We need a battery toy robot that moves about the floor by itself, with light and sound, and shoots soft discs as it goes. It is for children who want a toy that acts on its own, and for parents who don't want to keep freeing it from walls. The child should be able to load the discs without tools, and to pose the head and arms so that they stay where they are put.

We import toys for discount chains, which reopen the price with us before every season. They want a second version with two of the colours exchanged, from the same tools and without spraying.

The maker is a plastic toy moulder. Its toolroom builds moulds with two side slides at most. Assembly is by hand, with seasonal staff and electric screwdrivers.

The toy is used indoors on hard floors and short carpet. The battery compartment must open only with a tool, and its fastener must stay with the door.

| Need | Target or limit |
|---|---|
| Volume | 100,000 a year |
| Price ex works, without cells | €8 at most |
| Size standing, arms down | 200 wide, 170 deep, 330 high (mm) at most |
| Mass with cells | 650 g at most |
| Supply | AA cells (IEC LR6), 4.5 V |
| Play on one set | 2 h, at 2.7 W on average |
| Speed on a hard floor | 0.15 to 0.3 m/s |
| Slope without toppling | 8° |
| Discs in one load | 6 or more |
| Firing rate | 40 a minute or more |
| Throw | 1.5 m or more |
| Energy of a disc | under 0.08 J |
| Disc size | must not enter the 31.7 mm small-parts gauge |
| Safety | EN 71-1, EN 62115 |

---

**What the floor and the rules ask**

I plan for 560 g with cells, which is 5.5 N. On the 8° slope the drive must give 5.5 × sin 8° = 0.77 N, plus about 0.3 N of rolling drag. The discs are 35 mm across, so that no position lets them into the 31.7 mm gauge. They are 3 mm foam and weigh about 0.4 g. The toy fires by itself while it is switched on. A button would need a push high on a light, narrow figure, which could tip it.

**Legs that stand, wheels that move**

Real walking loses early. The feet begin 13.5 mm off the centre plane, so the whole body would have to sway at least that far at each step. Both legs therefore stand on one base, which rolls.

For steering, a second drive motor with an obstacle sensor would work, but it adds a motor, a sensor and a driver to an €8 toy. I use a turret instead. It is 37 mm across and free to swivel, and its two wheels are driven by an upright shaft on the swivel axis. When a wall stops the wheels, the shaft swings the whole turret until they find a free way. Two 26 mm wheels trail 65 mm behind. Pegs 78 mm apart and 3.2 mm above the floor catch a sideways lean, and the cells lie in the base.

A 130-size motor turns at 8,000 rpm under load. The stages 24/10, 32/12, 36/12 and 20/10 give 38.4 to 1, so the axle turns at 208 rpm. On 20.5 mm tyres that is 0.22 m/s. The motor's 1 mN m becomes about 22 mN m at the axle after losses. The slope needs 1.07 N × 10.25 mm = 11 mN m.

**A clutch with a narrow window**

If a child holds the turret as well, something must give before the teeth do. With about 3 N on the tyres, 11 mm from the swivel, and friction of 0.5, swinging the turret takes 16.5 mN m. At the clutch shaft, three times faster, that is 5.5 mN m before losses. A stalled motor of about 3 mN m would send 3 × 2.4 × 2.67 = 19 mN m there before losses. Six ramped dogs under a 2 N spring should slip at about 8 mN m. That is an estimate, since it depends on the grease.

At slip the turret shaft carries 3 × 8 = 24 mN m, or 9.6 N on the teeth of its 10-tooth pinion, at 2.5 mm radius. That pinion is brass; the other gears are acetal. The feet of the axle crown's teeth thicken from 1.1 to 1.5 mm toward the rim. With the load at its tip, 1.1 mm up, a foot 0.95 mm wide and 1.2 mm thick sees about 45 MPa; acetal yields near 65.

**One motor throws and feeds**

Discs on edge would need a slot 35 mm high in the chest. Lying flat, they leave through one of 41 × 6 mm. A 26 mm roller sits directly on the second motor's shaft, opposite a free idler, with a gap 1.8 mm less than a disc. Driving both rollers would mean another fast motor or gear. At 14,000 rpm the rim runs at 1,466 rad/s × 13 mm = 19.1 m/s. The idler has no drive, so at best the disc rolls along it and leaves at half the rim's speed, 9.5 m/s, with ½ × 0.4 g × 9.5² = 0.018 J. A 9,000 rpm motor would give it 6.1 m/s, which carries it only 1.2 m. The roller is one ribbed acetal moulding, because a stretched tyre would have about 2,800 g pulling it off.

The same shaft drives a cam through 159 to 1: 88 strokes a minute, with no trigger. If the cam pushed the discs, a jam that stalls the motor could see 3 × 159 mN m / 7.5 mm = 64 N before losses. So the cam only draws the pusher back, and a spring sends it forward with 1.8 to 0.7 N. The pusher moves the disc 13.4 mm, 3 mm past the point where both rollers touch it. The gate is 4.4 mm high, so the second disc can't follow.

**Loading through the neck**

Eight discs make a 24 mm stack on the body's axis, under the head. A magazine on the back would add depth. The head turns 35° each way on a foam-damped bayonet. Pressed down and turned on to 54°, it comes off without tools. A stopper inside it ends 3.5 mm above the full stack, so discs can't stand on edge when the toy is turned over.

**Shells, colours and poses**

Torso, head and base are white ABS, with 1.8 mm walls and a 2 mm base floor; the arms are 1.5 mm. Every red or blue area is a moulding of its own, so the colour change needs only other granules. Visor, bezel and muzzle are tinted polystyrene and the chest dome is too, since lamps shine through them.

Each arm turns on a peg held between the torso halves. A 2 mm foam ring squeezed to 1.4 mm gives the friction. The right arm with its blaster, about 45 g at 55 mm, needs 24 mN m when level; I expect about 50 from the foam. The muzzle lamp's leads pass through the peg.

**Cells, leads and switch**

Three AA cells lie in series behind a door with four hooks and a captive M2.5 screw. The slide switch cuts everything. Each motor has a resettable fuse. The drive motor's holds 0.5 A and trips at 1 A, below a stall of 1.2 to 1.5 A. The launch motor is faster and takes about 0.54 A, so its fuse holds 0.65 A and trips at 1.3 A, below a stall of 1.9 to 2.3 A. The controller starts this motor in steps, to keep the cells' current at 1.5 A. The board has eight sockets. Only the five lamps share a plug type, so a wrong connection does no harm. A keyed four-way connector parts base from torso.

**Moulds, wire and strip**

At 100,000 a year the housings and plastic gears are injection moulded with plain opening moulds wherever possible. The torso halves part through the neck and shoulder bearings, which leaves one slide each, for the screw holes in the soles. The base floor needs two, for the wheel pins. Shafts are cut and knurled wire, pins are cold headed, contacts are stamped in a progressive die, and discs are die-cut. One 2.3 × 8 tapping screw serves all 58 places, so the line keeps one bit and one bin for them.

**Building and opening it**

The trim goes on the front shell, then the finished launcher slides in, then the arms are laid in. The back is held open on the slack of its leads while they are plugged in. In the gearbox, the final gear is pressed on while the foot of its shaft is still open to the anvil. The base closes next; cells, discs and head follow. For service, four screws free the base floor, four more part the base from the legs, and with the head off six then open the torso.

**Check against the brief**

- Volume: met; every process suits 100,000 a year, and no mould has more than two slides.
- Price: not costed, which must be done before tooling. The turret, the shared launch and feed motor, the single screw and the repeated pieces serve it.
- Size: met, at about 172 × 150 × 300 mm.
- Mass: met by estimate, 560 g.
- Supply: met, three AA cells.
- Play time: to be tested; 2.7 W is 0.6 A, or 1.2 Ah in 2 h. The controller runs the launch motor a quarter of the time at most, so the drive's 0.35 A, 0.1 A for light and sound and a quarter of 0.54 A make 0.59 A.
- Speed: not shown. It is 0.22 m/s at 1 mN m, but a level floor asks less, and unloaded the motor nears 12,000 rpm, or 0.34 m/s against 0.3 at most. The controller must cap it.
- Slope: to be tested; I estimate 10°, and must first work out the centre of gravity.
- Discs: met, eight, loaded without tools.
- Firing rate: met by calculation, 88 a minute while the launch motor runs; one volley of 5.5 s empties the magazine.
- Throw: not shown. From 205 mm up a disc falls for 0.2 s, so 1.5 m needs 7.3 m/s. At best it leaves at 9.5 m/s, which carries it 1.9 m; air, slip and the idler's own spin may take a fifth of that speed, which leaves 7.6 m/s, too close on a guess. Before release the throw and the disc's energy must be measured; a short throw needs a faster motor.
- Energy: met by calculation, 0.018 J at 14,000 rpm; 0.08 J would take 20 m/s, which is half the rim's speed at 29,400 rpm. With no load the motor reaches about 21,000 rpm, which gives 0.04 J.
- Disc gauge: met, 35 mm.
- Battery door: met, captive screw with a 2.5 mm thread behind a 2.1 mm hole.
- Colours: met, without spraying.
- Posing: to be tested on the foam.
- Light and sound: met, with five lamps and a speaker; loudness is to be tested.
- Getting away from walls: to be tested; the muzzle stands about 30 mm ahead of the feet and meets a wall first. If it catches, the elbow must bend less, so that the muzzle hangs behind the toes.
- Short carpet: to be tested; the turret clears the floor by only about 1.5 mm and drags once the tyres sink that far; it then needs larger drive wheels.
- EN 71-1 and EN 62115: to be tested.

Three weak spots stay open. The clutch's window is narrow; its slip must be measured and the spring matched to it. The floor has only 1.1 mm of material between each rear wheel slot and its edge; the wheels must move forward. And 58 screws cost labour, in exchange for joints that seasonal staff can make and undo; if the price is missed, some must become snaps.

design.py (build123d, millimetres) builds the pieces and their assembly, and ends with product, the parts list, where each made piece names the folder of its shop programs. Its other words: bodies: what moves as one, the first standing still; joins: how the copies of a body hold; joints: a tree, each at 0 in the pose drawn; after: joints that move first; holds_by: the pair that keeps a setting, or hand, or load; lifts_off: kept on by its weight, or free to be pulled out; stops: copies that meet at the end of a range; couples: gears, screws, belts and cables; followers: pushed along until they touch; rolls: how it runs on the floor; springs: their two ends; cables: drawn only; order: each copy with the way it comes from, and how far; show: about six seconds of the product at work; comes_out: pulls right out; along: threaded on before the wire is fixed; yearly: how many are made in a year; spec: the ratings, loads, sizes and flows of such a product; lead: screwed in along its way; drives: what moves each axis. Part 1 of 3:

FILE: design.py
"""Disc-shooting toy robot on a bump-and-go base. It faces -y; its left arm is at +x."""

import math
from bisect import bisect
from functools import cache
from itertools import accumulate

from build123d import *


# ---- Mouldings and screws
WALL = 1.8  # main shells
THIN = 1.5  # trim, arms and inner cases
DRAFT = 1.0  # degrees on walls
PIN_DRAFT = 0.6  # degrees on bosses and ribs
SHUT_DRAFT = 4.0  # degrees where cavity and core shut on each other
WALL_R, THIN_R, ROOT_R = WALL / 2, THIN / 2, 0.5  # inside corners between walls, and at the roots of ribs and bosses
ROOM_CORNER = 1.7  # inside corners along the pull, at the open end: the draft narrows them
SCREW_D, SCREW_L, HEAD_D, HEAD_H = 2.3, 8, 4.4, 1.9  # one tapping screw throughout
PILOT, CLEAR, BOSS_D, WELL_BORE, WELL_D = 1.8, 2.6, 4.8, 5.2, 7.6
PEG_D, PEG_HOLE = 3.0, 3.1  # cemented pegs
FOAM_SHEET, NECK_FOAM = 2, 3  # friction pads
LEAD_WAY = (6.4, 5.1)  # passes a JST PH 2-way plug, 5.8 x 4.5

# ---- Torso
TORSO_HALF, TORSO_TOP = 55, 244.4
CHEST_R, CHEST_Z = 115, 197.2  # chest and back are parts of spheres
CHEST_DEPTH = {-1: 44, 1: 46}  # front and back
CHEST_LINE = [(0, 139, 115), (TORSO_HALF, 167), (TORSO_HALF, TORSO_TOP)]
CROWN_R, CROWN_Z, YOKE_R = 123, 126.5, 94  # the shoulders' top, and the band that leans back to it
WAIST_DEPTH, WAIST_Z = 25, 140.4
WAIST_LINE = [(39.6, WAIST_Z, 1.5), (39.6, 153, 9), (47.5, 160.5, 4), (53.3, 162.2, 1.5), (53.3, 176, 1.5)]
FIN_Z, FIN = 234.5, [(0, 36), (6, 36), (17, 37.6, 9), (22, 41, 2), (22, 48, 2), (16, 50.4, 9), (5, 51.3), (0, 51.3)]
NECK_R, NECK_STEP, NECK_TOP, LUG_R, LUG_Z = 26.2, 245.2, 251.6, 28, 248.35  # bayonet
LUG_X = (2.3, 7.3)  # off centre, so that the front lug's whole path lies between the helmet's cheeks
PAD_R, PAD_HALF, PAD_Z = (NECK_R + 0.2, NECK_R + 3.4), 12, 244.3
LEG_FOOT = 60
THIGH = [(97, 12, 45, 24.9), (122, 12, 43, 26), (132, 12, 40.6, 24.6), (147, 12, 34.2, 20.7)]  # z, inner x, outer x, depth
KNEE = [(72, 11, 48.5, 17), (87, 11, 47.5, 27), (96, 11, 46.7, 29), (103, 11, 46, 29), (104, 11.6, 45.4, 27.5)]
SHIN = [(56, 12, 47.3, 14.5), (84, 12, 46.3, 17)]
THIGH_RIBS, STRAP_X, STRAP_PLATES = [106.5, 111, 122, 131.5], (23.5, 30.5), [(102, 115.3), (116.5, 130.5)]
WEB_DEPTH, WEB_STEP = (11, 13), 72  # between the legs, below and above its step
KNOB_Z, KNOB_R = 79, 6.5
SHOULDER_Z, SHOULDER_HOLE = 200, 19.4
TORSO_SCREWS = [(s * x, z, seat, end) for s in (-1, 1) for x, z, seat, end in [(45, 222, -11, -28), (32, 148, -7, -23), (39, 67, 0, -11.5)]]
LEG_SCREWS = [(x, y) for y in (-8.5, 8.5) for x in (-24, 24)]

# ---- Chest trim
PLATE_R, PLATE_T, RECESS_R, RECESS = 40.2, 1.6, 38.4, 1.2
SPOKE_ANGLE, SPOKE_FROM, SPOKE_TO, SPOKE_W, SPOKE_Y = 32, 35, 50, 4.4, -41.2
PLATE_SCREWS, PLATE_SEAT = [(s * x, z) for s in (-1, 1) for x, z in [(18, 226), (31, 186.5)]], -31.5
SLOT_Z, SLOT_W, SLOT_H = 205, 41, 6
BEZEL_W, BEZEL_H, BEZEL_R, BEZEL_Y = 57.5, 25.2, 10, -50.5
STUD_R, STUD_PITCH, STUD_ROW, STUD_SIDE = 2.2, 5.8, 7.1, 24.2
DOME_Z, DOME_A, DOME_B, FLUTES = 173.7, 25.7, 13.7, 9
MEDAL_Z, MEDAL_D, MEDAL_Y, MEDAL_RAYS = 228, 17, -45.8, 16
BELT_Y, BELT_BACK, WING_H = -38.5, -28, 4.4
BELT_LINE = [(10.6, 118.5, 1), (11.5, 124, 1), (17.6, 128.5, 1), (17.6, 141, 1), (16.4, 145, 1), (19.6, 157.5, 1)]
BEVEL_AT, BEVEL_LEAN, BEVEL_ANGLE = (10.4, 124), 10, 30  # the belt's face narrows downward between two bevels
BELT_SCREW = (0, 135)
PISTON_Z = 146.5

# ---- Head, about the neck axis
HEAD_TURN, HEAD_RANGE = 9, 35
SKULL_R, SKULL_Z, HELMET_Z = 30, 270, 246.5
VISOR_W, VISOR_Z, VISOR_H, VISOR_BACK, VISOR_FLANGE = 46, 270.7, 10.6, -13, 2
EAR_Z, EAR_R, EAR_X = 273.5, 7.5, 34.3
CHEEK_Z, CHEEK_X, CHEEK_ANGLE, CHEEK_R = 256.6, 30.2, 20, 6.2
CHEEK_FLAT = CHEEK_R + 0.1  # half the width of the seat that a cheek is cemented on
FLUTE, TEARDROP, FLUTE_DEPTH = [(10, 249.4, 1), (26, 249.4), (26, 260.6), (12, 260.6, 7)], [(15.5, 252.8, 2.2), (27, 252), (27, 259.2), (15.5, 257.6, 2.2)], 0.6  # sunk in the chin guard ahead of each cheek, round a raised drop
HELMET_SCREWS, HELMET_SEAT = [(-14, 284), (14, 284)], -4
RELEASE_TURN, CATCH_H, CATCH_W = 54, 0.6, 1.5  # the head comes off at this angle, once it is pressed down and turned over two catches
STOPPER_D, STOPPER_RIM, STOPPER_LOW, STOPPER_Z, STOPPER_FORK = 30, 40.6, 230.5, 256.5, 8  # the magazine's lid

# ---- Arms: x runs down the upper arm from the shoulder, y forward, z across
ARM_X, ARM_POSE = 70.5, {"right": 0, "left": 10}
ARM_RANGE, STOP_LEVER = (-60, 120), (21, 7)  # from hanging; length and half width of the lever on the peg that ends it
LEVER_LAG = 90 - ARM_RANGE[1]  # the lever lies level at both ends
CAP_R, CAP_DEPTH, CAP_RIM, CAP_PANELS = 34.3, 26.6, -14.6, 20
HUB_Z = TORSO_HALF - ARM_X
UPPER_ARM = [(-17, 11, 13.4, 4.2), (-8, 15, 13.4, 7), (0, 17.3, 13.4, 9), (6, 18.2, 13.4, 12.6), (13, 18.5, 13.4, 14.9), (25, 17.3, 13.4, 14.6), (36, 14.2, 12.6, 13.2), (42, 11.5, 10.6, 11)]  # x, half width, inside, outside
ELBOW, ELBOW_ANGLE = (38, 2), 43
FOREARM = [(0, -14.5), (14.5, -14.5, 13.9), (14.5, 3), (15.1, 3.6), (15.1, 7.4), (14.2, 8), (11, 22.5, 6), (14.9, 31.5, 1), (10, 35.5), (10, 42), (0, 42)]  # radius, length from the elbow
FIST_FROM, FIST_TO, FIST_HALF, FINGER = 34, 62, 13, 6.6
ARM_SCREWS = [(22, 0), (47, 0)]  # on the upper arm; along the forearm
PEG_SCREWS, PEG_BARREL, PEG_FLANGE, FOAM_T = [(0, -5.2), (0, 5.2)], 19, 26, 1.4
DRIVE_PINS = [(x, s * y) for s in (-1, 1) for x, y in [(5.8, 4.2), (-6.6, 2.4)]]  # they fit one way only
CAP_PEGS, CAP_PEG_D = [(-4, -5.5), (-4, 5.5), (-12.2, 0)], 4.8
BARREL_Y, MUZZLE_X, MUZZLE_BACK = 26, 91, -2.6  # the blaster's bore over the forearm, its front, and the muzzle's flange behind that
BLASTER_SCREWS, BLASTER_SEAT = [(34, 26), (77.5, 28.5)], 1.5

# ---- Base
BASE_Z, DECK_Z, FOOT_Z, FLOOR_T = 18, 40, 52, 2
DECK_LINE = [(30, -50), (42, -48, 1), (45, -46.5, 1), (52, -41.5, 5), (53, -38.5, 1), (65, -30, 9), (65, 26, 20), (55, 50, 14), (36, 60, 14)]
FOOT_LINE = [(25.4, -61, 1), (36.8, -61, 1), (49.5, -40, 2), (49.5, 44, 6), (40, 54, 6), (13.5, 54, 2), (13.5, -39.5, 2)]
TOE_X, TOE_Y, TOE_R, TOE_L = 31.5, -31, 14.3, 24
TOE_DIMPLE = (31, -60.5, 48.5)
FLOOR_SCREWS, FLOOR_SEAT = [(s * x, y) for s in (-1, 1) for x, y in [(31, -52.5), (54, 22)]], 30.5
TURRET_Y, TURRET_D, TURRET_LOW, TURRET_TOP = -25, 37, 1.5, 20.4
TURRET_SCREWS = [(0, -11), (0, 11)]
WHEEL_D, WHEEL_X, WHEEL_W, TYRE_T, TYRE_STRETCH = 20, 8.4, 4.2, 2, 1.03  # drive wheels
REAR_D, REAR_W, REAR_X, REAR_Y = 26, 5, 41.5, 40
REAR_SLOT_R = 2.5  # the corners of their slots, beside the floor's edge
STABILISERS, STABILISER_LOW = [(s * 39, -32) for s in (-1, 1)], 3.2  # a pair of pegs beside the turret, which catch the robot when it leans
SPIGOT_D, SPIGOT_TOP = 6.4, 22.5  # their seats in the floor
SWITCH_AT, SWITCH_THROW, SWITCH_Z, SWITCH_EARS = (-45, -8), 3, 26, 15

# ---- Battery bay for three AA cells (IEC LR6)
CELL_D, CELL_L, CELL_PITCH, CELL_Z = 14.3, 50.3, 15, 27.5
BAY_X, BAY_Y, BAY_ROOF = 28.2, 27, 35.2
CELL_ROWS = [BAY_Y + k * CELL_PITCH for k in (-1, 0, 1)]
BAY_HALF = 1.5 * CELL_PITCH + 0.3
CONTACT_T, CONTACT_Z, CONTACT_X, CONTACT_W = 0.5, 43, 20, 5
CONTACT_FLANGE = (5, 3)  # behind and before its screw
DOOR_T, DOOR_EDGE, DOOR_SLIDE, HOOK_W, LEDGE_W = 2, 34.1, 2, 5, 6.5
DOOR_HOOKS = [(x, BAY_Y + s * y) for x, y in [(-BAY_X - 1.1, 17), (32.4, 20.5)] for s in (-1, 1)]  # one at each corner: the front of its leg, and its middle
DOOR_SCREW, DOOR_SEAT = (35, 20), 12.1
CAPTIVE_D, CAPTIVE_L, CAPTIVE_NECK, CAPTIVE_THREAD, INSERT_D, INSERT_L = 2.5, 10, 1.9, 4, 3.5, 5  # M2.5, with a reduced shank as in DIN 7964
LINK_W, LINK_H, LINK_Y, SOCKET_L, PLUG_NOSE, PLUG_GRIP = 13, 7, 8, 16, 8, 8  # the connector between base and torso, on the bay's roof

# ---- Gear train, module 0.5, 38.4 to 1
MODULE, SHIFT, BACKLASH = 0.5, 0.25, 0.05
PINION_T, CROWN_T, AXLE_T, SMALL_T, CLUTCH_T, FINAL_T = 10, 24, 20, 12, 32, 36
CROWN_BACK, CROWN_RIM = 1.9, 0.85  # behind a crown's pitch plane, and beyond its pitch circle
CROWN_FOOT, CROWN_LAND, AXLE_FOOT = 1.1, 0.34, 1.5  # a crown's teeth at foot and tip; the axle's carry the most, and their feet thicken toward the rim
CROWN_REACH = MODULE * (PINION_T / 2 + SHIFT)  # from a pinion's axis to its crown's pitch plane
SHAFT_D, TIGHT, RUNNING, BRASS_L = 2, 1.95, 2.2, 5  # acetal and PP are pressed on knurls
KNURL_BORE = 25.4 * 5 / 64  # in brass and ABS the knurl alone bites: a 5/64 inch drill
CLUTCH_AT = (0, TURRET_Y + MODULE * (SMALL_T + FINAL_T) / 2)
CROWN_AT = (MODULE * (SMALL_T + CLUTCH_T) / 2, CLUTCH_AT[1])
MOTOR_D, MOTOR_FLATS, MOTOR_L, NOSE, TAIL = 20.1, 15.1, 25, (6.15, 1.7), (9.9, 2.3)  # FA-130; its two bearing noses, across and long
CASE_Z, CASE_TOP, MOTOR_X, MOTOR_Z = 23, 24.8, 25, 33.5
CASE_ROOF = MOTOR_Z + MOTOR_FLATS / 2
CASE_LINE = (-14.5, 55, CLUTCH_AT[1] - 12.4, CLUTCH_AT[1] + 12.4)
LID_SCREWS = [(-9.3, -5.6), (19, -5.6), (19, -20.4)]
CASE_SCREWS = [(-23, -14), (22, -37), (47, 4)]
DOGS, DOG_Z, DOG_H, DOG_D = 6, 31, 0.8, 7.4
DOG_R, DOG_W, DOG_FOOT, DOG_LAND = 2.8, 1, 2.3, 0.6  # a dog's mean radius, its width across that, and its length there at foot and tip
COLLAR_Z, COLLAR_D, CLUTCH_FACE = 39, 6.6, 34.7
FINAL_LOW, FINAL_FACE, FINAL_TOP = 26, 28.1, 29.2  # its teeth pass under the crown gear's rim; the top of its hub
SHAFTS = {"crown": (18.5, (5, 11.5)), "clutch": (18.5, (2.4, 7.2), (14.1, 16.8)), "turret": (25, (0.6, 5.2), (12.7, 15.8)), "axle": (25, (0.4, 3.9), (8, 17), (21.1, 24.6))}  # length, and the knurls between the journals

# ---- Launcher
DISC_D, DISC_HOLE, DISC_T, DISCS = 35, 13, 3, 8
TRACK_Z, TRACK_H, TRACK_HALF = 203, 4.4, 18.3
COVER_Z = TRACK_Z + TRACK_H
ROLLER_D, IDLER_D, PINCH_Y, PINCH = 26, 14, -17, 1.8
ROLLER_Z, ROLLER_W, ROLLER_RIBS, RIB_H = TRACK_Z + 0.6, 3.2, 48, 0.5
ROLLER_AT = ((DISC_D - PINCH + ROLLER_D) / 2, PINCH_Y)
IDLER_AT = (-(DISC_D - PINCH + IDLER_D) / 2, PINCH_Y)
STROKE, PUSHER_HALF, PUSHER_END, NOSE_BACK = 15, 8, 40, 1.5  # drawn back, the pusher's nose lies 0.8 outside the magazine's bore
GUIDE_FRONT, GUIDE_GAP, GUIDE_WRAP = -36.6, 20.6, 56  # the track's walls: their front, the opening for roller and idler, and their angle round the stack
MAGAZINE_SCREWS = [(s * 24, y) for s in (-1, 1) for y in (-32.3, 12)]
FORK_X, FORK_Y = 48, 22

# ---- Feed: the launch motor turns a cam at 88 rpm through three stages of module 0.5, 159 to 1
FEED_T, CAM_T = 42, 90
CAM_AT, CAM_R, FOLLOWER_D = (0, 3), 12.5, 2.6  # an eccentric of half the stroke
FOLLOWER_Y = CAM_AT[1] + STROKE / 2 + CAM_R + FOLLOWER_D / 2  # with the pusher drawn right back
CAM_TURN = -30  # as it stands: the pusher has come forward by FED, up to the disc
FED = FOLLOWER_Y - CAM_AT[1] - STROKE / 2 * math.cos(math.radians(CAM_TURN)) - math.sqrt((CAM_R + FOLLOWER_D / 2) ** 2 - (STROKE / 2 * math.sin(math.radians(CAM_TURN))) ** 2)
TRAY_Z, CAM_LOW, CAM_FACE, CAM_TOP = 189.1, 191.2, 193.4, 195.7
FEED_FACE, FEED_H, FEED_LEVELS = 1.7, 7.5, (193.2, 191.1)  # a feed gear's wheel, its whole height, and where the first and the second stand
TRAY_LINE = [(-31, -8, 6), (-13, -25, 10), (15, -31.5, 4), (30, -27, 4), (46.6, -22, 3), (46.6, -14, 3), (48.4, -9, 3), (48.4, 2, 5), (41, 16, 4), (12, 28.6, 12), (-15, 28.6, 18), (-31, 6, 8)]
TRAY_SCREWS = [(-26.5, -1), (37, 11), (15, -26.5)]
CUP_SCREWS, CUP_Z = [(ROLLER_AT[0] + s * 14.2, PINCH_Y) for s in (-1, 1)], TRAY_Z - 8.2
CUP_FLOOR = TRAY_Z - MOTOR_L - THIN_R  # the motor stands on two pads, clear of the cup's round corner
FEED_PIN_L, LAUNCH_SHAFT = 13.4, 20

# ---- Electrics
SPEAKER_Z, SPEAKER_D, SPEAKER_Y = 176, 28, 34
SPEAKER_SCREWS = [(s * 15.5, SPEAKER_Z) for s in (-1, 1)]
BOARD_W, BOARD_H, BOARD_T, BOARD_Y, BOARD_Z, BOARD_HOLES = 52, 34, 1.6, 22.8, 171, 44
BOARD_R, BOARD_HOLE = 2, 2.7
BEZEL_LAMPS, BEZEL_LAMP_Y = [(s * 7.5, 213) for s in (-1, 1)], -38
DOME_LAMP, DOME_LAMP_Y, VISOR_LAMP_X, VISOR_LAMP_Z = (0, 171), -34.8, 21.9, 248.2
PLUGS = {name: (7.6 * (k - 2.5), 12.5) for k, name in enumerate(["muzzle", "bezel right", "bezel left", "dome", "speaker", "visor"])} | {"base": (-7, -12.4), "launch": (11.6, -12.4)}  # on the board
# JST series, ways and pitch. Only the five lamps share a plug, and they share its pin-out: no other lead fits a socket but its own
PLUG_KINDS = dict.fromkeys(PLUGS, ("PH", 2, 2.0)) | {"base": ("XH", 4, 2.5), "launch": ("XH", 2, 2.5), "speaker": ("ZH", 2, 1.5)}

ADD, CUT, KEEP = Mode.ADD, Mode.SUBTRACT, Mode.INTERSECT


# ======== Sketches and features. An axis is "x", "y" or "z"; u, v are the other two, in that order.
def spot(axis, u, v, w):
    return Vector({"x": (w, u, v), "y": (u, w, v), "z": (u, v, w)}[axis])


def both(half):
    """A whole outline from its half at u >= 0."""
    return [*half, *[(-p[0], *p[1:]) for p in reversed(half) if p[0]]]


def flip(points, side):
    return [(side * p[0], *p[1:]) for p in points]


def rect(u0, u1, v0, v1, r=0):
    return [(u0, v0, r), (u1, v0, r), (u1, v1, r), (u0, v1, r)]


def swung(points, angle, at=(0, 0)):
    c, s = math.cos(math.radians(angle)), math.sin(math.radians(angle))
    return [(at[0] + c * p[0] - s * p[1], at[1] + s * p[0] + c * p[1], *p[2:]) for p in points]


def winding(points):
    return 1 if sum(a[0] * b[1] - a[1] * b[0] for a, b in zip(points, points[1:] + points[:1])) > 0 else -1


def outline(points, inset=0.0, on_axis=False):
    """A closed wire through (u, v) or (u, v, corner radius), drawn in by inset; with on_axis, an edge at u = 0 stays."""
    at = [Vector(p[0], p[1]) for p in points]
    hand = winding(points)
    corners = []
    for k, b in enumerate(at):
        a, c = at[k - 1], at[(k + 1) % len(at)]
        into, out = (b - a).normalized(), (c - b).normalized()
        bend = math.atan2(into.cross(out).Z, into.dot(out))
        first, second = (0 if on_axis and b.X == q.X == 0 else inset * hand for q in (a, c))
        b = b + (out * first - into * second) / math.sin(bend)
        r = points[k][2] if len(points[k]) > 2 else 0
        r = r and max(r - inset * math.copysign(1, bend * hand), min(r, 0.8))
        reach = r * math.tan(abs(bend) / 2)
        corners.append((b - into * reach, r and b + (out - into).normalized() * r * (1 / math.cos(bend / 2) - 1), b + out * reach))
    edges = []
    for (a, middle, b), following in zip(corners, corners[1:] + corners[:1]):
        edges += [Edge.make_three_point_arc(a, middle, b)] if isinstance(middle, Vector) else []
        edges.append(Edge.make_line(b, following[0]))
    return Wire(edges)


def eased(points, r):
    """An outline whose outward corners have this radius at least."""
    turns = [winding([p[:2] for p in (points[k - 1], points[k], points[(k + 1) % len(points)])]) for k in range(len(points))]
    return [(*p[:2], max((*p[2:], r))) if turn == winding(points) else p for p, turn in zip(points, turns)]


def pad(axis, points, start, end, inset=0.0, draft=DRAFT, edge=0.0):
    """An outline extruded from start to end, narrowing by draft; edge rounds its far rim."""
    plane = Plane(spot(axis, 0, 0, start), spot(axis, 1, 0, 0), spot(axis, 0, 0, end - start))
    up = plane.y_dir.dot(spot(axis, 0, 1, 0))
    points = [(p[0], up * p[1], *p[2:]) for p in points]
    height, lean = abs(end - start), abs(end - start) * math.tan(math.radians(draft))
    sketch = Face(outline(points[::winding(points)], inset + min(lean, 0)))
    with BuildPart() as feature:
        extrude(sketch, amount=height, taper=abs(draft))
        if edge > 0:
            fillet(feature.faces().sort_by(Axis.Z)[-1].edges(), edge)
    if draft < 0:  # raised from its wide end
        return feature.solid().mirror(Plane.XY.offset(height / 2)).moved(plane.location)
    return feature.solid().moved(plane.location)


def bulge(axis, points, start, end, inset, edge=0.0, draft=DRAFT, proud=0.0):
    """A pad on a main shell, or the room in it, whose corners are all round; proud widens both."""
    if inset == WALL:
        points, edge = eased(points, WALL_R + 0.2 + abs(end - start) * math.tan(math.radians(draft)) + inset - proud), WALL + WALL_R
    return pad(axis, points, start, end - math.copysign(inset, end - start), inset - proud, draft, edge - inset)


def turned(axis, at, profile, inset=0.0, half=None):
    """A profile of (radius, place along the axis) revolved about the axis through at; with half, only on the side that it points to."""
    along = spot(axis, 0, 0, 1)
    plane = Plane(spot(axis, *at, 0), Vector(half).cross(along) if half else spot(axis, 0.28, -0.96, 0), along)
    return Solid.revolve(Plane.XZ * Face(outline(profile, inset, True)), 180 if half else 360, Axis.Z).moved(plane.location)


def post(axis, at, start, end, d, draft=PIN_DRAFT):
    """A round pin, d across at start, narrowing toward end; a negative draft widens it."""
    return turned(axis, at, [(0, start), (d / 2, start), (d / 2 - abs(end - start) * math.tan(math.radians(draft)), end), (0, end)])


def hole(axis, at, start, end, d):
    return post(axis, at, start, end, d, 0)


def pilot(axis, at, mouth, end):
    """A cored hole in which a screw cuts its own thread."""
    return post(axis, at, mouth, end, PILOT + 0.1)


def boss(axis, at, tip, root):
    return post(axis, at, tip, root, BOSS_D, -PIN_DRAFT)


def well(axis, at, seat, root):
    """The tube that carries a screw's head down to a boss; its collar centres the two shells."""
    return post(axis, at, seat - math.copysign(1, root - seat), root, WELL_D, -PIN_DRAFT)


def well_bore(axis, at, seat, root):
    way = math.copysign(1, root - seat)
    mouth = WELL_BORE / 2 + abs(root - seat) * math.tan(math.radians(PIN_DRAFT))
    collar = BOSS_D / 2 + 0.1
    return turned(axis, at, [(0, seat - 2 * way), (collar + 0.4, seat - 2 * way), (collar, seat - 0.6 * way), (collar, seat), (CLEAR / 2, seat), (CLEAR / 2, seat + WALL * way), (WELL_BORE / 2, seat + WALL * way), (mouth, root), (0, root)])


def half_space(axis, level, way):
    return pad(axis, rect(-400, 400, -400, 400), level, level + way * 400, draft=0)


def ball(centre, r):
    return Solid.make_sphere(r).moved(Location(centre))


def corners(shape, hollow=True, least=25, where=lambda edge: True):
    """The edges at which two faces meet in a hollow corner, or else in a ridge, of so many degrees or more."""
    sides, found = {}, ShapeList()
    for face in shape.faces():
        for edge in face.edges():
            sides.setdefault(edge, []).append(face)
    for edge in filter(where, sides):
        faces = sides[edge]
        first, second = (face.normal_at(edge @ 0.5) for face in (faces[0], faces[-1]))
        if first.get_angle(second) > least and shape.is_inside(edge @ 0.5 + (first - second) * 0.05) == hollow:
            found.append(edge)
    return found


def core_round(form, inset, r=WALL_R):
    """As a room inside a shell, a form has its ridges rounded: they are the shell's inside corners."""
    return form.solid().fillet(r, corners(form.solid(), False)) if inset == WALL else form


def stand_in(room, fittings):
    """A room less the bosses and ribs that stand in it, with their roots rounded."""
    with BuildPart() as rest:
        add(room)
        add(fittings, mode=CUT)
        fillet(rest.edges(Select.NEW), ROOT_R)
    return rest.solid()


def roots(shape, level, axis="z", within=0.01):
    """Where walls, ribs and bosses stand on a face that crosses the axis at this level."""
    return corners(shape, where=lambda edge: all(abs((edge @ t).dot(spot(axis, 0, 0, 1)) - level) < within for t in (0, 0.5, 1)))


def half_section(x, half, high, power):
    """Half a rounded section across x: power 2 is an ellipse, 4 nearly square. Its sides lean in by the draft."""
    lean = abs(high) * math.tan(math.radians(1.5 * DRAFT))
    turns = [k * math.pi / 400 for k in range(401)]
    rise = [math.sin(t) ** (2 / power) if 0 < k < 400 else 0 for k, t in enumerate(turns)]
    fine = [Vector(x, (half - lean * r) * math.copysign(abs(math.cos(t)) ** (2 / power), math.cos(t)), high * r) for t, r in zip(turns, rise)]
    run = [0, *accumulate((b - a).length for a, b in zip(fine, fine[1:]))]
    spots = [(bisect(run, s := run[-1] * k / 12) - 1, s) for k in range(1, 12)]
    points = [fine[0], *(fine[i] + (fine[i + 1] - fine[i]) * ((s - run[i]) / (run[i + 1] - run[i])) for i, s in spots), fine[-1]]
    ways = [Vector(0, -lean, way * high).normalized() * (run[-1] / 12) for way in (1, -1)]
    return Wire([Edge.make_spline(points, ways, parameters=list(range(13)), scale=False), Edge.make_line(points[-1], points[0])])


# ======== Torso and legs: side -1 is the front, 1 the back; inset gives the room inside
def chest_ball(side, proud=0.0):
    return ball((0, side * (CHEST_DEPTH[side] - CHEST_R), CHEST_Z), CHEST_R + proud)


def chest_y(x, proud, z=CHEST_Z):
    """Where a sphere that stands so proud of the chest passes."""
    return CHEST_R - CHEST_DEPTH[-1] - math.sqrt((CHEST_R + proud) ** 2 - x ** 2 - (z - CHEST_Z) ** 2)


def chest_layer(low, high):
    """What lies between two heights over the chest."""
    return chest_ball(-1, high) - chest_ball(-1, low)


def leg_loft(rows, side, hand, inset):
    rounded = rows is KNEE and inset == WALL  # the knee's room has round ends in place of its bevel
    sections, back, last = [], -2 - rows[0][0] / 100 - max(inset, 0), len(rows) - 1 - rounded
    for k, (z, inner, outer, depth) in enumerate(rows[:last + 1]):
        lean = depth * math.tan(math.radians(2 * DRAFT))
        points = [(inner, back), (inner + lean, depth - 0.5, 2.5), ((inner + outer) / 2 - 3, depth + 0.8, 20), (outer - lean, depth - 3, 5), (outer, back)]
        z += inset * (k == 0) - max(inset, 0) * (k >= len(rows) - 2)
        tilt = side * DRAFT * ((k == 0) - (k == last))  # draft on both ends
        sections.append(outline([(hand * p[0], side * p[1], *p[2:]) for p in points], inset).moved(Pos(0, 0, z) * Rot(tilt, 0, 0)))
    leg = Solid.make_loft(sections, ruled=True)
    return leg.fillet(THIN_R, [edge for k in (0, -1) for edge in leg.faces().sort_by(Axis.Z)[k].edges() if side * edge.center().Y > 0]) if rounded else leg


def yoke(side, r):
    """A cylinder that leans back over the shoulders."""
    return Solid.make_cylinder(r, 200, Plane((0, side * 59.8, 106.7), (0, -side * 0.6, -0.8), (0, -side * 0.8, 0.6)))


def chest_form(side, inset=0.0):
    with BuildPart() as chest:
        add(pad("y", both(CHEST_LINE), -side, side * 50, inset) & chest_ball(side, -1.2 * inset) & yoke(side, YOKE_R - inset) & Solid.make_sphere(CROWN_R - inset, Plane((0, 0, CROWN_Z), (0, 0, -1), (1, 0, 0))))
        if not inset:  # the face stands a step proud of the shoulders
            add(pad("y", rect(-57, 57, 215, 250), side * 15, side * 50) - yoke(side, YOKE_R - 2.5) - chest_ball(side, -0.9), mode=CUT)
        if inset == WALL:
            fillet(corners(chest.solid(), False).filter_by(lambda edge: side * edge.center().Y > 0), WALL_R)
    return chest.solid()


def waist_form(side, inset=0.0):
    return bulge("y", both(WAIST_LINE), -side * 1.5, side * WAIST_DEPTH, inset)


@cache
def torso_form(side, inset=0.0):
    """The room runs on past the parting and the soles."""
    neck = [(0, 232), (NECK_R, 232)] if inset else [(0, 236), (29, 236), (29, NECK_STEP - 0.1), (NECK_R, NECK_STEP + 0.1)]
    corner = inset and inset + WALL_R
    with BuildPart() as form:
        add(chest_form(side, inset))
        add(waist_form(side, inset))
        add(turned("z", (0, 0), [*neck, (NECK_R, NECK_TOP - 0.6, corner), (15, NECK_TOP), (0, NECK_TOP)], inset))
        add([pad("y", rect(-18, 18, low, 150, corner), -side * 0.5, side * (depth - inset), edge=inset and WALL_R) for low, depth in zip((50, WEB_STEP + inset), WEB_DEPTH)])  # web between the legs
        for hand in (-1, 1):
            for rows in (THIGH, KNEE, SHIN):
                add(leg_loft(rows, side, hand, inset))
            add(turned("x", (0, FIN_Z), [(p[0], hand * p[1], *p[2:]) for p in FIN], inset))
            add(turned("x", (0, KNOB_Z), [(0, hand * 40), (KNOB_R, hand * 40), (KNOB_R, hand * 54.6, 2), (1.5, hand * 54.95), (0, hand * 54.95)] if not inset else [(0, hand * 40), (KNOB_R, hand * 40), (KNOB_R, hand * 54.7, corner), (0, hand * 54.7)], inset))
        if not inset:
            add(turned("z", (0, 0), [(NECK_R, PAD_Z + 0.1), (30, PAD_Z - 0.15), (30, 247), (NECK_R, 247)]) & pad("y", rect(-PAD_HALF - 0.3, PAD_HALF + 0.3, 240, 248), side * 20, side * 31, draft=-DRAFT), mode=CUT)  # seat for a neck pad
            add(half_space("y", 0, -side), mode=CUT)
            add(pad("y", rect(-80, 80, 40, LEG_FOOT), -side, side * 40, draft=-PIN_DRAFT), mode=CUT)
            creases = roots(form.solid(), side * WEB_DEPTH[1], "y") + roots(form.solid(), WAIST_Z, within=0.5)
            fillet(creases.filter_by(lambda edge: edge.length > 2), WALL_R)  # where legs, web and waist meet
            fillet(roots(form.solid(), side * WAIST_DEPTH, "y"), ROOT_R)  # under the chest
        if side < 0:  # pedestal for the belt plate
            add(bulge("y", both([*BELT_LINE[:-1], (20.4, 161, 1)]), -5, BELT_BACK, inset, proud=0.3))
            if not inset:
                fillet(roots(form.solid(), BELT_BACK, "y"), ROOT_R)
            add(post("y", (0, CHEST_Z), -28, -50, 2 * (RECESS_R + inset), -DRAFT) - chest_ball(side, -RECESS - inset), mode=CUT)  # seat for the flanges of bezel and dome
    return form.solid()


def thigh_ribs(side, hand):
    with BuildPart() as ribs:
        add([pad("y", flip(rect(12.6, 50, z - 1.2, z + 1.2), hand), 0, side * 30, draft=PIN_DRAFT) for z in THIGH_RIBS])
        add(pad("y", flip(rect(*STRAP_X, 102, 141), hand), side * 15, side * 30))
    plates = [pad("y", flip(rect(*STRAP_X, *span), hand), side * 15, side * 30) & leg_loft(THIGH, side, hand, -1.3) for span in STRAP_PLATES]
    return (ribs.solid() & leg_loft(THIGH, side, hand, -0.8)).fuse(*plates)


def neck_lug(side):
    return pad("y", flip(rect(*LUG_X, LUG_Z, LUG_Z + 2, 0.2), side), side * 24.8, side * LUG_R) & hole("z", (0, 0), 240, 260, 2 * LUG_R)


def torso_fittings(side):
    """Inside both shells: forks for the launcher deck, and blocks for the screws from the base."""
    forks = [pad("y", rect(x - 0.6, x + 0.6, TRACK_Z - 6, TRACK_Z + 5), side * 16, side * 40, draft=-PIN_DRAFT) for x in (-FORK_X, FORK_X)]
    blocks = [pad("y", rect(x - 2.2, x + 2.2, LEG_FOOT - 6, LEG_FOOT + 8.5), side * 5.8, side * 20, draft=-PIN_DRAFT) for x, y in LEG_SCREWS if y * side > 0]
    return forks + blocks


def arm_stops(side):
    shelf = SHOULDER_Z + STOP_LEVER[1] + 0.1
    return [pad("y", flip(rect(FORK_X - 0.4, 56, shelf, shelf + 2.6), hand), side * (PEG_FLANGE / 2 + 1), side * 40, draft=-PIN_DRAFT) for hand in (-1, 1)]


def leg_pilots(side):
    return [hole("z", at, LEG_FOOT - 5, LEG_FOOT + 7.3, PILOT) for at in LEG_SCREWS if at[1] * side > 0]


def torso_openings(side):
    """Through both shells: shoulder bearings, the magazine's mouth, the visor lamp's seat, the forks' jaws."""
    jaws = [pad("y", rect(x - 2, x + 2, TRACK_Z - WALL - 0.2, TRACK_Z + 0.2), side * 15.5, side * (FORK_Y + 0.1)) for x in (-FORK_X, FORK_X)]
    shoulders = [hole("x", (0, SHOULDER_Z), s * 52, s * 57, SHOULDER_HOLE) for s in (-1, 1)]
    return [*jaws, *shoulders, hole("z", (0, 0), 245, 260, 2 * TRACK_HALF + 0.6), hole("z", (VISOR_LAMP_X, 0), 247, 260, 3.1), *leg_pilots(side)]


def socket(at, seat):
    """A cup sunk in the front shell: it takes a trim's boss, whose screw comes from inside."""
    return post("y", at, seat + WALL, -50, WELL_D, -PIN_DRAFT)


def socket_bore(at, seat):
    return turned("y", at, [(0, seat + WALL + 0.5), (CLEAR / 2, seat + WALL + 0.5), (CLEAR / 2, seat), (WELL_BORE / 2, seat), (WELL_BORE / 2 + 0.2, -50), (0, -50)])


BELT_SEAT = BELT_BACK + 1
TRIM_PEGS = [(23.5, 145.5), (37.5, 155.5)]


@cache
def make_torso_front():
    bosses = [boss("y", (x, z), seat, -50) for x, z, seat, end in TORSO_SCREWS]
    sockets = [socket(at, PLATE_SEAT) for at in PLATE_SCREWS] + [socket(BELT_SCREW, BELT_SEAT)]
    holders = [post("y", at, BEZEL_LAMP_Y, -50, 5.6, -PIN_DRAFT) for at in BEZEL_LAMPS] + [post("y", DOME_LAMP, DOME_LAMP_Y, -50, 7.8, -PIN_DRAFT)]
    with BuildPart() as room:
        add(stand_in(torso_form(-1, WALL), torso_fittings(-1) + bosses + sockets + holders))
        add(arm_stops(-1), mode=CUT)
    with BuildPart() as shell:
        add(torso_form(-1))
        add([thigh_ribs(-1, hand) for hand in (-1, 1)] + [neck_lug(-1)])
        add(room.part, mode=CUT)
        add(torso_openings(-1), mode=CUT)
        add([pilot("y", (x, z), seat + 0.5, end) for x, z, seat, end in TORSO_SCREWS], mode=CUT)
        add([socket_bore(at, PLATE_SEAT) for at in PLATE_SCREWS] + [socket_bore(BELT_SCREW, BELT_SEAT)], mode=CUT)
        add(pad("y", rect(-SLOT_W / 2 - 0.5, SLOT_W / 2 + 0.5, SLOT_Z - 3.5, SLOT_Z + 3.5, 1), -35, -50, draft=0), mode=CUT)  # the discs' way out
        add([hole("y", at, -30, -50, 3.1) for at in BEZEL_LAMPS] + [hole("y", DOME_LAMP, -30, -50, 5.1)], mode=CUT)
        add([hole("y", (s * x, z), 3 - WAIST_DEPTH, -WAIST_DEPTH - 0.5, PEG_HOLE) for s in (-1, 1) for x, z in TRIM_PEGS], mode=CUT)
        add([hole("y", (0, MEDAL_Z), -33, -50, 4.2), pad("y", both([(8, 176.5, 1), (15, 183, 1), (12, 186, 2)]), -33, -50, draft=0)], mode=CUT)  # and a window behind the dome
        add([post("y", (s * x, z), y - 1.5, y + 0.6, 2.6, 15) for s in (-1, 1) for x, y, z in [(28, -29.4, 100.5), (46.5, chest_y(46.5, 0, 177), 177)]], mode=CUT)  # dimples in knees and chest
    return shell.solid()


BOARD_SCREWS = [(s * BOARD_HOLES / 2, BOARD_Z) for s in (-1, 1)]
GRILLE = [(0, SPEAKER_Z)] + [swung([(r, 0)], 360 * k / n, (0, SPEAKER_Z))[0] for r, n in [(5, 6), (10, 12)] for k in range(n)]


@cache
def make_torso_rear():
    wells = [well("y", (x, z), seat, 50) for x, z, seat, end in TORSO_SCREWS]
    rim = SPEAKER_D / 2 + 0.15
    collar = turned("y", (0, SPEAKER_Z), [(rim - 1.3, SPEAKER_Y), (rim, SPEAKER_Y), (rim, SPEAKER_Y - 2), (rim + 1.1, SPEAKER_Y - 2), (rim + 1.3, 50), (rim - 1.5, 50)])
    upper, lower = wells[::3], wells[1:3] + wells[4:]
    with BuildPart() as room:
        add(stand_in(torso_form(1, WALL), [*torso_fittings(1), *lower, collar, *(boss("y", at, BOARD_Y, 50) for at in BOARD_SCREWS)]))
        add(arm_stops(1) + upper, mode=CUT)
        add([boss("y", at, SPEAKER_Y - 2, 50) - hole("y", (0, SPEAKER_Z), 20, SPEAKER_Y, 2 * rim) for at in SPEAKER_SCREWS], mode=CUT)
    with BuildPart() as shell:
        add(torso_form(1))
        add([thigh_ribs(1, hand) for hand in (-1, 1)] + [neck_lug(1)])
        add(room.part, mode=CUT)
        add([w & half_space("y", 0, -1) for w in wells])
        add(torso_openings(1), mode=CUT)
        add([well_bore("y", (x, z), seat, 50) for x, z, seat, end in TORSO_SCREWS], mode=CUT)
        add([hole("y", at, SPEAKER_Y + 1, 50, 2) for at in GRILLE], mode=CUT)
        add([pilot("y", at, SPEAKER_Y - 3, 40.8) for at in SPEAKER_SCREWS] + [pilot("y", at, BOARD_Y - 1, 38.5) for at in BOARD_SCREWS], mode=CUT)
    return shell.solid()


# ======== Trim on the chest
BEZEL_LINE = rect(-BEZEL_W / 2, BEZEL_W / 2, SLOT_Z - BEZEL_H / 2, SLOT_Z + BEZEL_H / 2, BEZEL_R)
SLOT_LINE = rect(-SLOT_W / 2, SLOT_W / 2, SLOT_Z - SLOT_H / 2, SLOT_Z + SLOT_H / 2, 1)


def dome_prism(inset=0.0):
    with BuildPart() as prism:
        for y, less in [(-32, -0.1), (-52, 0.25)]:
            with BuildSketch(Plane.XZ.offset(-y)):
                with Locations((0, DOME_Z)):
                    Ellipse(DOME_A - inset - less, DOME_B - inset - less)
        loft()
    return prism.solid()


@cache
def make_chest_plate():
    with BuildPart() as spokes:
        for angle in (SPOKE_ANGLE, -SPOKE_ANGLE, 180 + SPOKE_ANGLE, 180 - SPOKE_ANGLE):
            add(pad("y", swung(rect(SPOKE_FROM, SPOKE_TO, -SPOKE_W / 2, SPOKE_W / 2, 0.8), angle, (0, CHEST_Z)), -31, SPOKE_Y, draft=1.5))
        add(chest_ball(-1, 3.8), mode=KEEP)
    with BuildPart() as plate:
        add(post("y", (0, CHEST_Z), -34, -50, 2 * PLATE_R, 2) & chest_ball(-1, PLATE_T))
        add(spokes.part)
        add(chest_ball(-1), mode=CUT)
        add([boss("y", at, PLATE_SEAT, -50) & chest_ball(-1, PLATE_T / 2) for at in PLATE_SCREWS])
        add([pilot("y", at, PLATE_SEAT + 1, PLATE_SEAT - 7.2) for at in PLATE_SCREWS], mode=CUT)
        add([pad("y", BEZEL_LINE, -36, -52, -0.25), dome_prism(-0.25), hole("y", (0, MEDAL_Z), -33, -50, PEG_HOLE)], mode=CUT)
    return plate.solid()


def bezel_room(inset):
    return pad("y", BEZEL_LINE, -36, BEZEL_Y + inset, inset, edge=3 - inset)


@cache
def make_bezel():
    studs = [((k - 3.5) * STUD_PITCH, SLOT_Z + s * STUD_ROW) for k in range(8) for s in (-1, 1)] + [(s * STUD_SIDE, SLOT_Z + t * STUD_PITCH / 2) for s in (-1, 1) for t in (-1, 1)]
    with BuildPart() as bezel:
        add(bezel_room(0))
        add(pad("y", BEZEL_LINE, -36, -50, -1.4) & chest_ball(-1))  # flange, trapped behind the chest plate
        add([turned("y", at, [(0, BEZEL_Y + 0.5), (STUD_R, BEZEL_Y + 0.5), (STUD_R, BEZEL_Y - STUD_R, STUD_R - 0.1), (0, BEZEL_Y - STUD_R)]) for at in studs])
        add(bezel_room(THIN) - pad("y", SLOT_LINE, -35, -52, -1.2, -DRAFT), mode=CUT)
        add(pad("y", SLOT_LINE, -35, -52, draft=-DRAFT), mode=CUT)
        add(chest_ball(-1, -RECESS), mode=CUT)
    return bezel.solid()


DOME_AXIS, DOME_CROWN = (-30.4, 176.4), [(0, -28), (10.8, -28), (26, 0, 52), (10.8, 28), (0, 28)]


@cache
def make_dome():
    pitch = 2 * DOME_A / FLUTES
    with BuildPart() as flutes:  # upright flutes on the inner face
        with BuildSketch():
            with BuildLine():
                crown = lambda x, depth: (x, 19.3 - 52 + math.sqrt(52 ** 2 - x * x) - depth)
                for k in range(FLUTES):
                    x = -DOME_A + k * pitch
                    ThreePointArc(crown(x, 2.1), crown(x + pitch / 2, 1.3), crown(x + pitch, 2.1))
                Polyline(crown(DOME_A, 2.1), (DOME_A, 0), (-DOME_A, 0), crown(-DOME_A, 2.1))
            make_face()
        revolve(axis=Axis.X)
    with BuildPart() as dome:
        add(dome_prism() & turned("x", DOME_AXIS, DOME_CROWN))
        add(dome_prism(-1.5) & chest_ball(-1) & hole("y", (0, CHEST_Z), -25, -50, 2 * RECESS_R - 0.3))  # flange, trapped behind the chest plate
        add(dome_prism(1.3) & flutes.solid().moved(Pos(0, *DOME_AXIS)), mode=CUT)
        add(chest_ball(-1, -RECESS), mode=CUT)
    return dome.solid()


@cache
def make_medallion():
    at, r = (0, MEDAL_Z), MEDAL_D / 2
    with BuildPart() as medal:
        add(turned("y", at, [(r - 1.3, -36), (r, -36), (r - 0.2, MEDAL_Y - 0.8, 0.5), (r - 1.4, MEDAL_Y - 0.8), (r - 1.6, MEDAL_Y), (2, MEDAL_Y), (1.7, MEDAL_Y - 0.9), (0, MEDAL_Y - 0.9), (0, MEDAL_Y + 1.3), (r - 1.5, MEDAL_Y + 1.3)]))
        add([pad("y", swung([(2.4, -0.25), (r - 1.3, -0.55), (r - 1.3, 0.55), (2.4, 0.25)], 360 * k / MEDAL_RAYS, at), MEDAL_Y + 0.1, MEDAL_Y - 0.5, draft=5) for k in range(MEDAL_RAYS)])
        add(chest_ball(-1, PLATE_T), mode=CUT)
        add(hole("y", at, -38.5, MEDAL_Y + 1, PEG_D))
    return medal.solid()


def chest_edge(raised):
    """The chest's lower edge, moved up."""
    return both([(p[0], p[1] + raised, *p[2:]) for p in CHEST_LINE])


def belt_room(inset):
    wedge = pad("z", swung(rect(-6, 14, inset - 8, inset), BEVEL_ANGLE), -10, 45, draft=0)
    bevel = wedge.moved(Pos(BEVEL_AT[0], BELT_Y, BEVEL_AT[1]) * Rot(0, BEVEL_LEAN, 0))
    return pad("y", eased(both(BELT_LINE), THIN + ROOM_CORNER) if inset == THIN else both(BELT_LINE), BELT_BACK, BELT_Y + inset, inset, draft=4) - bevel - bevel.mirror(Plane.YZ)


def tab_slope(inset):
    """The belt's tab leans back."""
    return pad("x", [(BELT_Y - 1 + 1.2 * inset, 126), (BELT_Y + 5.5 + 1.2 * inset, 117), (BELT_Y - 2, 117)], -20, 20, draft=0)


def belt_hollow():
    with BuildPart() as hollow:
        add(belt_room(THIN) - tab_slope(THIN))
        fillet(corners(hollow.solid(), False) - corners(hollow.solid(), False, 45), 1)  # the shallow creases of bevels and tab
        fillet(corners(hollow.solid(), False).filter_by(lambda edge: edge.center().Y < BELT_BACK - 1), THIN_R)
    return hollow.solid()


def under_chest(more=0.0):
    """The chest as the belt plate fits round it; its edge leans as the mould's halves do, which shut along it."""
    return pad("y", chest_edge(0), -19, -45, -0.75 - more, SHUT_DRAFT) & chest_ball(-1, more)


@cache
def make_belt():
    with BuildPart() as wings:
        add(pad("y", chest_edge(0), -25, -45, 0.3) - pad("y", chest_edge(WING_H), -24, -46, -1, -DRAFT))
        add(chest_layer(0, 1.3), mode=KEEP)
        add(belt_room(THIN / 2), mode=CUT)
    with BuildPart() as belt:
        add(belt_room(0))
        add(tab_slope(0), mode=CUT)
        add(belt_hollow(), mode=CUT)
        add(under_chest(), mode=CUT)
        add(wings.part)
        add(pad("y", both([(14, 152.6), (16.6, 159), (16.6, 165)]), -20, -45, draft=0), mode=CUT)  # the chest shows through
        add(pad("y", rect(-9.2, 9.2, 132, 148, 4), BELT_Y + 0.1, BELT_Y - 0.7, draft=8) - pad("y", rect(-8, 8, 133.2, 146.8, 2.9), BELT_Y, BELT_Y - 1, draft=0))  # emblem's frame
        add(boss("y", BELT_SCREW, BELT_SEAT, BELT_Y + 1))
        fillet(belt.edges(Select.NEW), ROOT_R)
        add(pilot("y", BELT_SCREW, BELT_SEAT + 1, BELT_Y + 1.3), mode=CUT)
    return belt.solid()


TRIM_PARTING, TRIM_BACK = -WAIST_DEPTH - 0.7, -0.2  # between them the trim's side wall narrows toward the back


def trim_span(hand, end, draft):
    """What a waist trim covers between hip and chest; it narrows each way from its mould's parting."""
    return pad("y", flip(rect(17.8, 80, WAIST_Z + 0.6, 167), hand), TRIM_PARTING, end, draft=draft) - pad("y", both(CHEST_LINE), TRIM_PARTING, end, -0.45, -draft)


def waist_trim(hand):
    face = -WAIST_DEPTH - 1.4
    with BuildPart() as trim:
        add(pad("y", both(WAIST_LINE), TRIM_BACK, face, -1.45, edge=1))
        add(turned("x", (face + 0.6, PISTON_Z), [(0, hand * 22), (3, hand * 22), (3, hand * 31), (2.3, hand * 31.4), (2.3, hand * 36.5), (0, hand * 37.2)], half=(0, -1, 0)))
        add(turned("y", (hand * 22.8, PISTON_Z - 1), [(0, face + 0.5), (4.4, face + 0.5), (4.2, face - 4.4, 1), (0, face - 4.9)]))
        add([waist_form(-1), post("y", (hand * 22.8, PISTON_Z - 1), -WAIST_DEPTH, face - 3.2, 5.8, 2)], mode=CUT)
        add(trim_span(hand, -40, PIN_DRAFT) + trim_span(hand, TRIM_BACK, SHUT_DRAFT), mode=KEEP)
        add(pad("y", both(BELT_LINE), -20, -40, -0.5, 0), mode=CUT)
        add([hole("y", (hand * x, z), 2.6 - WAIST_DEPTH, face + 0.2 - 3.6 * (x < 30), PEG_D) for x, z in TRIM_PEGS])
    return trim.solid()


@cache
def make_waist_trim_left():
    return waist_trim(1)


@cache
def make_waist_trim_right():
    return mirror(make_waist_trim_left(), Plane.YZ).solid()


# ======== Head
VISOR_LINE = rect(-VISOR_W / 2, VISOR_W / 2, VISOR_Z - VISOR_H / 2, VISOR_Z + VISOR_H / 2, 2.5)
CHEEK_SEAT = Location(Plane((CHEEK_X, 0, CHEEK_Z), Vector(0, 1, 0).rotate(Axis.Z, -CHEEK_ANGLE), Vector(1, 0, 0).rotate(Axis.Z, -CHEEK_ANGLE)))
CATCH_X, RELEASE_X, STOP_X = (LUG_R * math.sin(math.radians(angle) + math.asin(x / LUG_R)) for angle, x in [(HEAD_RANGE, -LUG_X[0]), (RELEASE_TURN, -LUG_X[0]), (HEAD_RANGE, LUG_X[1])])  # where a lug's corner arrives


def skull(inset=0.0):
    return ball((0, 0, SKULL_Z), SKULL_R - inset)


def cheek_scoop(hand, inset):
    scoop = pad("x", [(-CHEEK_FLAT - inset / 4, -inset), (CHEEK_FLAT + inset / 4, -inset), (11 + inset, 6), (-11 - inset, 6)], -42, 9, draft=0).moved(CHEEK_SEAT)
    return scoop if hand > 0 else scoop.mirror(Plane.YZ)


def chin_guard(inset=0.0):
    return turned("z", (0, -4), [(0, 247.3), (28.6, 247.3), (28.8, 250), (30.2, 253.5), (30.4, 259, 1), (28.4, 265.2 - inset / 2, 0.8), (0, 266 - inset / 2)], inset, (0, -1, 0))

@cache
def helmet_form(side, inset=0.0):
    out = (0, side, 0)
    rim = [(31, HELMET_Z + 0.15)] if inset else [(32.4, HELMET_Z + 0.2, 0.6), (32.2, 249.5), (31, 251)]
    ear = [(EAR_R, 32.4), (0, 33)] if inset else [(EAR_R, 32.2, 1), (5.8, 32.5), (5.5, EAR_X - 0.3, 0.7), (0, EAR_X)]
    with BuildPart() as form:
        add(Solid.make_sphere(SKULL_R - inset, Plane((0, 0, SKULL_Z), (side, 0, 0), (0, 0, 1)), -15, 90, 180))
        add(turned("z", (0, 0), [(0, HELMET_Z - 0.5), (20, HELMET_Z - 0.5), *rim, (31, 260, 12), (28.4, 269), (0, 269)], inset, out))
        if side < 0:  # chin guard and brow
            add(chin_guard(inset))
            if not inset:
                add(turned("z", (0, -3), [(0, 275), (28, 275), (28.6, 277.6, 1), (22.8, 282.5), (0, 282.5)], 0, out))
        for hand in (-1, 1):
            add(turned("x", (0, EAR_Z), [(p[0], hand * p[1], *p[2:]) for p in [(0, 22), (EAR_R, 22), *ear]], inset, out))
        if side < 0:
            add([cheek_scoop(hand, inset) for hand in (-1, 1)], mode=CUT)
    return form.solid()


def helmet_openings(side):
    """The neck's bore, and the notch beyond the catch, through which a lug passes."""
    notch = pad("y", flip(rect(CATCH_X + CATCH_W, RELEASE_X + 0.4, 240, LUG_Z + 1), -side), 0, side * 30, draft=0) & hole("z", (0, 0), 240, 250, 2 * LUG_R + 1.1)
    return [hole("z", (0, 0), 240, 252, 2 * NECK_R + 0.6), notch]


def helmet_fittings(side):
    """On the floor, ribs that the neck's lug meets: a stop to the left, a low catch to the right, and a stop beyond the notch. Above them, two forks for the stopper."""
    ribs = [(side, STOP_X + 0.05, STOP_X + 2, 2.5), (-side, CATCH_X + 0.05, CATCH_X + CATCH_W + 0.3, CATCH_H), (-side, RELEASE_X + 0.4, RELEASE_X + 2.4, 2.5)]
    forks = [pad("y", rect(x - 0.6, x + 0.6, STOPPER_Z - 1.8, STOPPER_Z + THIN + 1.8), side * 14.2, side * 35, draft=-PIN_DRAFT) for x in (-STOPPER_FORK, STOPPER_FORK)]
    jaws = pad("y", rect(-12, 12, STOPPER_Z - 0.1, STOPPER_Z + THIN + 0.1), side * 19.1, side * 13, draft=-PIN_DRAFT)
    return [pad("y", flip(rect(x0, x1, 247, LUG_Z + high), hand), side * 8, side * 35, draft=0) for hand, x0, x1, high in ribs] + [fork - jaws for fork in forks]


@cache
def make_helmet_front():
    with BuildPart() as room:
        add(helmet_form(-1, WALL))
        add([boss("y", at, HELMET_SEAT, -35) for at in HELMET_SCREWS] + helmet_fittings(-1), mode=CUT)
    with BuildPart() as shell:
        add(helmet_form(-1))
        add([pad("y", flip(FLUTE, hand), -24.5, -36, draft=-3) - pad("y", flip(TEARDROP, hand), -24, -37, draft=3) - chin_guard(FLUTE_DEPTH) for hand in (-1, 1)], mode=CUT)
        add(room.part, mode=CUT)
        add(helmet_openings(-1), mode=CUT)
        add(pad("y", VISOR_LINE, -12, -36, draft=-3), mode=CUT)
        add([pilot("y", at, HELMET_SEAT + 1, -19) for at in HELMET_SCREWS], mode=CUT)
        add([pad("y", rect(s * 25, s * 33, CHEEK_Z - 1.6, CHEEK_Z + 1.6), 0, -3.6) for s in (-1, 1)], mode=CUT)  # notches for the cheeks' tabs
    return shell.solid()


@cache
def make_helmet_rear():
    wells = [well("y", at, HELMET_SEAT, 35) for at in HELMET_SCREWS]
    with BuildPart() as room:
        add(helmet_form(1, WALL))
        add(wells + helmet_fittings(1), mode=CUT)
    with BuildPart() as shell:
        add(helmet_form(1))
        add(room.part, mode=CUT)
        add([w & half_space("y", 0, -1) for w in wells])
        add(helmet_openings(1) + [well_bore("y", at, HELMET_SEAT, 35) for at in HELMET_SCREWS], mode=CUT)
    return shell.solid()


@cache
def make_visor():
    with BuildPart() as visor:
        add(pad("y", VISOR_LINE, VISOR_BACK, -36, -VISOR_FLANGE, 0) & skull(WALL))  # flange, cemented inside the helmet
        add(pad("y", VISOR_LINE, VISOR_BACK, -36, 0.2) & skull(WALL - 1))
        add(skull(WALL + 1.2), mode=CUT)
    return visor.solid()


def stopper_form(inset=0.0):
    top = STOPPER_Z + THIN + inset
    return turned("z", (0, 0), [(0, STOPPER_LOW), (STOPPER_D / 2 - 0.5, STOPPER_LOW, 2.5), (STOPPER_D / 2, top), (0, top)], inset)


@cache
def make_magazine_stopper():
    """It hangs in the head and reaches down to the full stack, so that no disc has room to stand on edge."""
    with BuildPart() as stopper:
        add(stopper_form())
        add(post("z", (0, 0), STOPPER_Z + THIN, STOPPER_Z, STOPPER_RIM, DRAFT))
        fillet(roots(stopper.solid(), STOPPER_Z), THIN_R)
        add(stopper_form(THIN), mode=CUT)
    return stopper.solid()


CHEEK = [(0, -23), (3, -22.6), (CHEEK_R - 0.6, -18, 3), *[p for x in (-12, -8.5, -5) for p in [(CHEEK_R, x - 0.6), (CHEEK_R - 0.5, x), (CHEEK_R, x + 0.6)]], (CHEEK_R, 0, 2), (4, 2.5), (4, 9, 1.5), (0, 9.3)]


def cheek_room(inset):
    return turned("x", (0, 0), [(0, -22.6), (3, -22.6), (CHEEK_R - 0.3, -18), (CHEEK_R - 0.3, 0), (3.9, 2), (3.9, 9), (0, 9)], inset, (0, 0, 1))


@cache
def make_cheek():
    """A ribbed pod with a nozzle behind, alike on both sides: it lies along x on its flat back."""
    with BuildPart() as cheek:
        add(turned("x", (0, 0), CHEEK, half=(0, 0, 1)))
        add(cheek_room(1.3), mode=CUT)
        add(pad("y", [(-1, -1), (-0.6, 1.4), (2, 1.2), (6, 0.4), (12, 0.4), (12, -1)], -8, 8, draft=0), mode=CUT)  # clears the helmet's rear half
        add(pad("z", rect(-2.6, -1.2, -1.4, 1.4), -1.4, CHEEK_R - 1, draft=-PIN_DRAFT))  # tab
    return cheek.solid()


# ======== Arms, drawn for the right one: side 1 is its outer half, -1 the inner
FOREARM_AT = Pos(*ELBOW) * Rot(0, 0, ELBOW_ANGLE)
ARM_BOSSES = [ARM_SCREWS[0], swung([ARM_SCREWS[1]], ELBOW_ANGLE, ELBOW)[0]]
GRIP = rect(ARM_SCREWS[1][0] - 6.8, ARM_SCREWS[1][0] + 6.8, -6.8, 24, 2)
GRIP_HALF = 4.5
LEAD_LINE = rect(-LEAD_WAY[0] / 2, LEAD_WAY[0] / 2, -LEAD_WAY[1] / 2, LEAD_WAY[1] / 2, 0.5)


def upper_arm(side, inset=0.0):
    rows = [(x + inset * (k == 0), half - inset, (outer if side > 0 else inner) - inset) for k, (x, half, inner, outer) in enumerate(UPPER_ARM)]
    top, *others = (half_section(x, half, side * high, 2.7 if side > 0 else 3.4) for x, half, high in rows)
    return Solid.make_loft([top.rotate(Axis((rows[0][0], 0, 0), (0, 1, 0)), side * DRAFT), *others])


def fist(side, inset):
    with BuildPart() as hand:
        palm = [(FIST_FROM, -11, 5), (FIST_TO - 5, -14.2, 7), (FIST_TO - 5, 14.6, 8), (FIST_FROM, 12.5, 6)]
        add(pad("z", palm, 0, side * (FIST_HALF - inset), inset, 3, 3.8 - inset))
        if inset:
            add(pad("z", rect(46, FIST_TO - 2.2, 0.8 - 2 * FINGER, 2 * FINGER - 0.8, 4), 0, side * (9.3 - inset), inset, edge=2.5 - inset))
        else:
            add([pad("z", rect(46, FIST_TO - 0.7 * abs(k - 0.5), (k - 0.5) * FINGER - 3.5, (k - 0.5) * FINGER + 3.5, 2.9), 0, side * (11.2 - 0.8 * abs(k - 0.5)), edge=2.4) for k in (-1, 0, 1, 2)])
        if side < 0:  # thumb
            add(pad("z", [(37, 5, 3), (53.5, 6.8, 3), (53.5, 13.4, 3), (37, 12.2, 3)], -5, -14.4 + inset, inset, 2, 2.4 - inset))
    return hand.solid()


@cache
def arm_form(side, inset=0.0):
    with BuildPart() as form:
        add(turned("x", (0, 0), FOREARM if not inset else [(0, -14.5), (14.5, -14.5, 13.9), (14.5, 6.5), (11, 22.5, 6), (14.2, 31), (10, 34.6), (10, 42), (0, 42)], inset, (0, 0, side)).moved(FOREARM_AT))
        add(upper_arm(side, inset))
        add(fist(side, inset).moved(FOREARM_AT))
        if side > 0:  # plate on the forearm
            add(pad("z", rect(10, 22, -4.5, 4.5, 2), 6, 14.8 - inset, inset, 3, 1 - inset).moved(FOREARM_AT))
        else:  # hub that bears on the torso
            add(post("z", (0, 0), -5, HUB_Z + inset, PEG_FLANGE - 2 * inset, DRAFT))
    return form.solid()
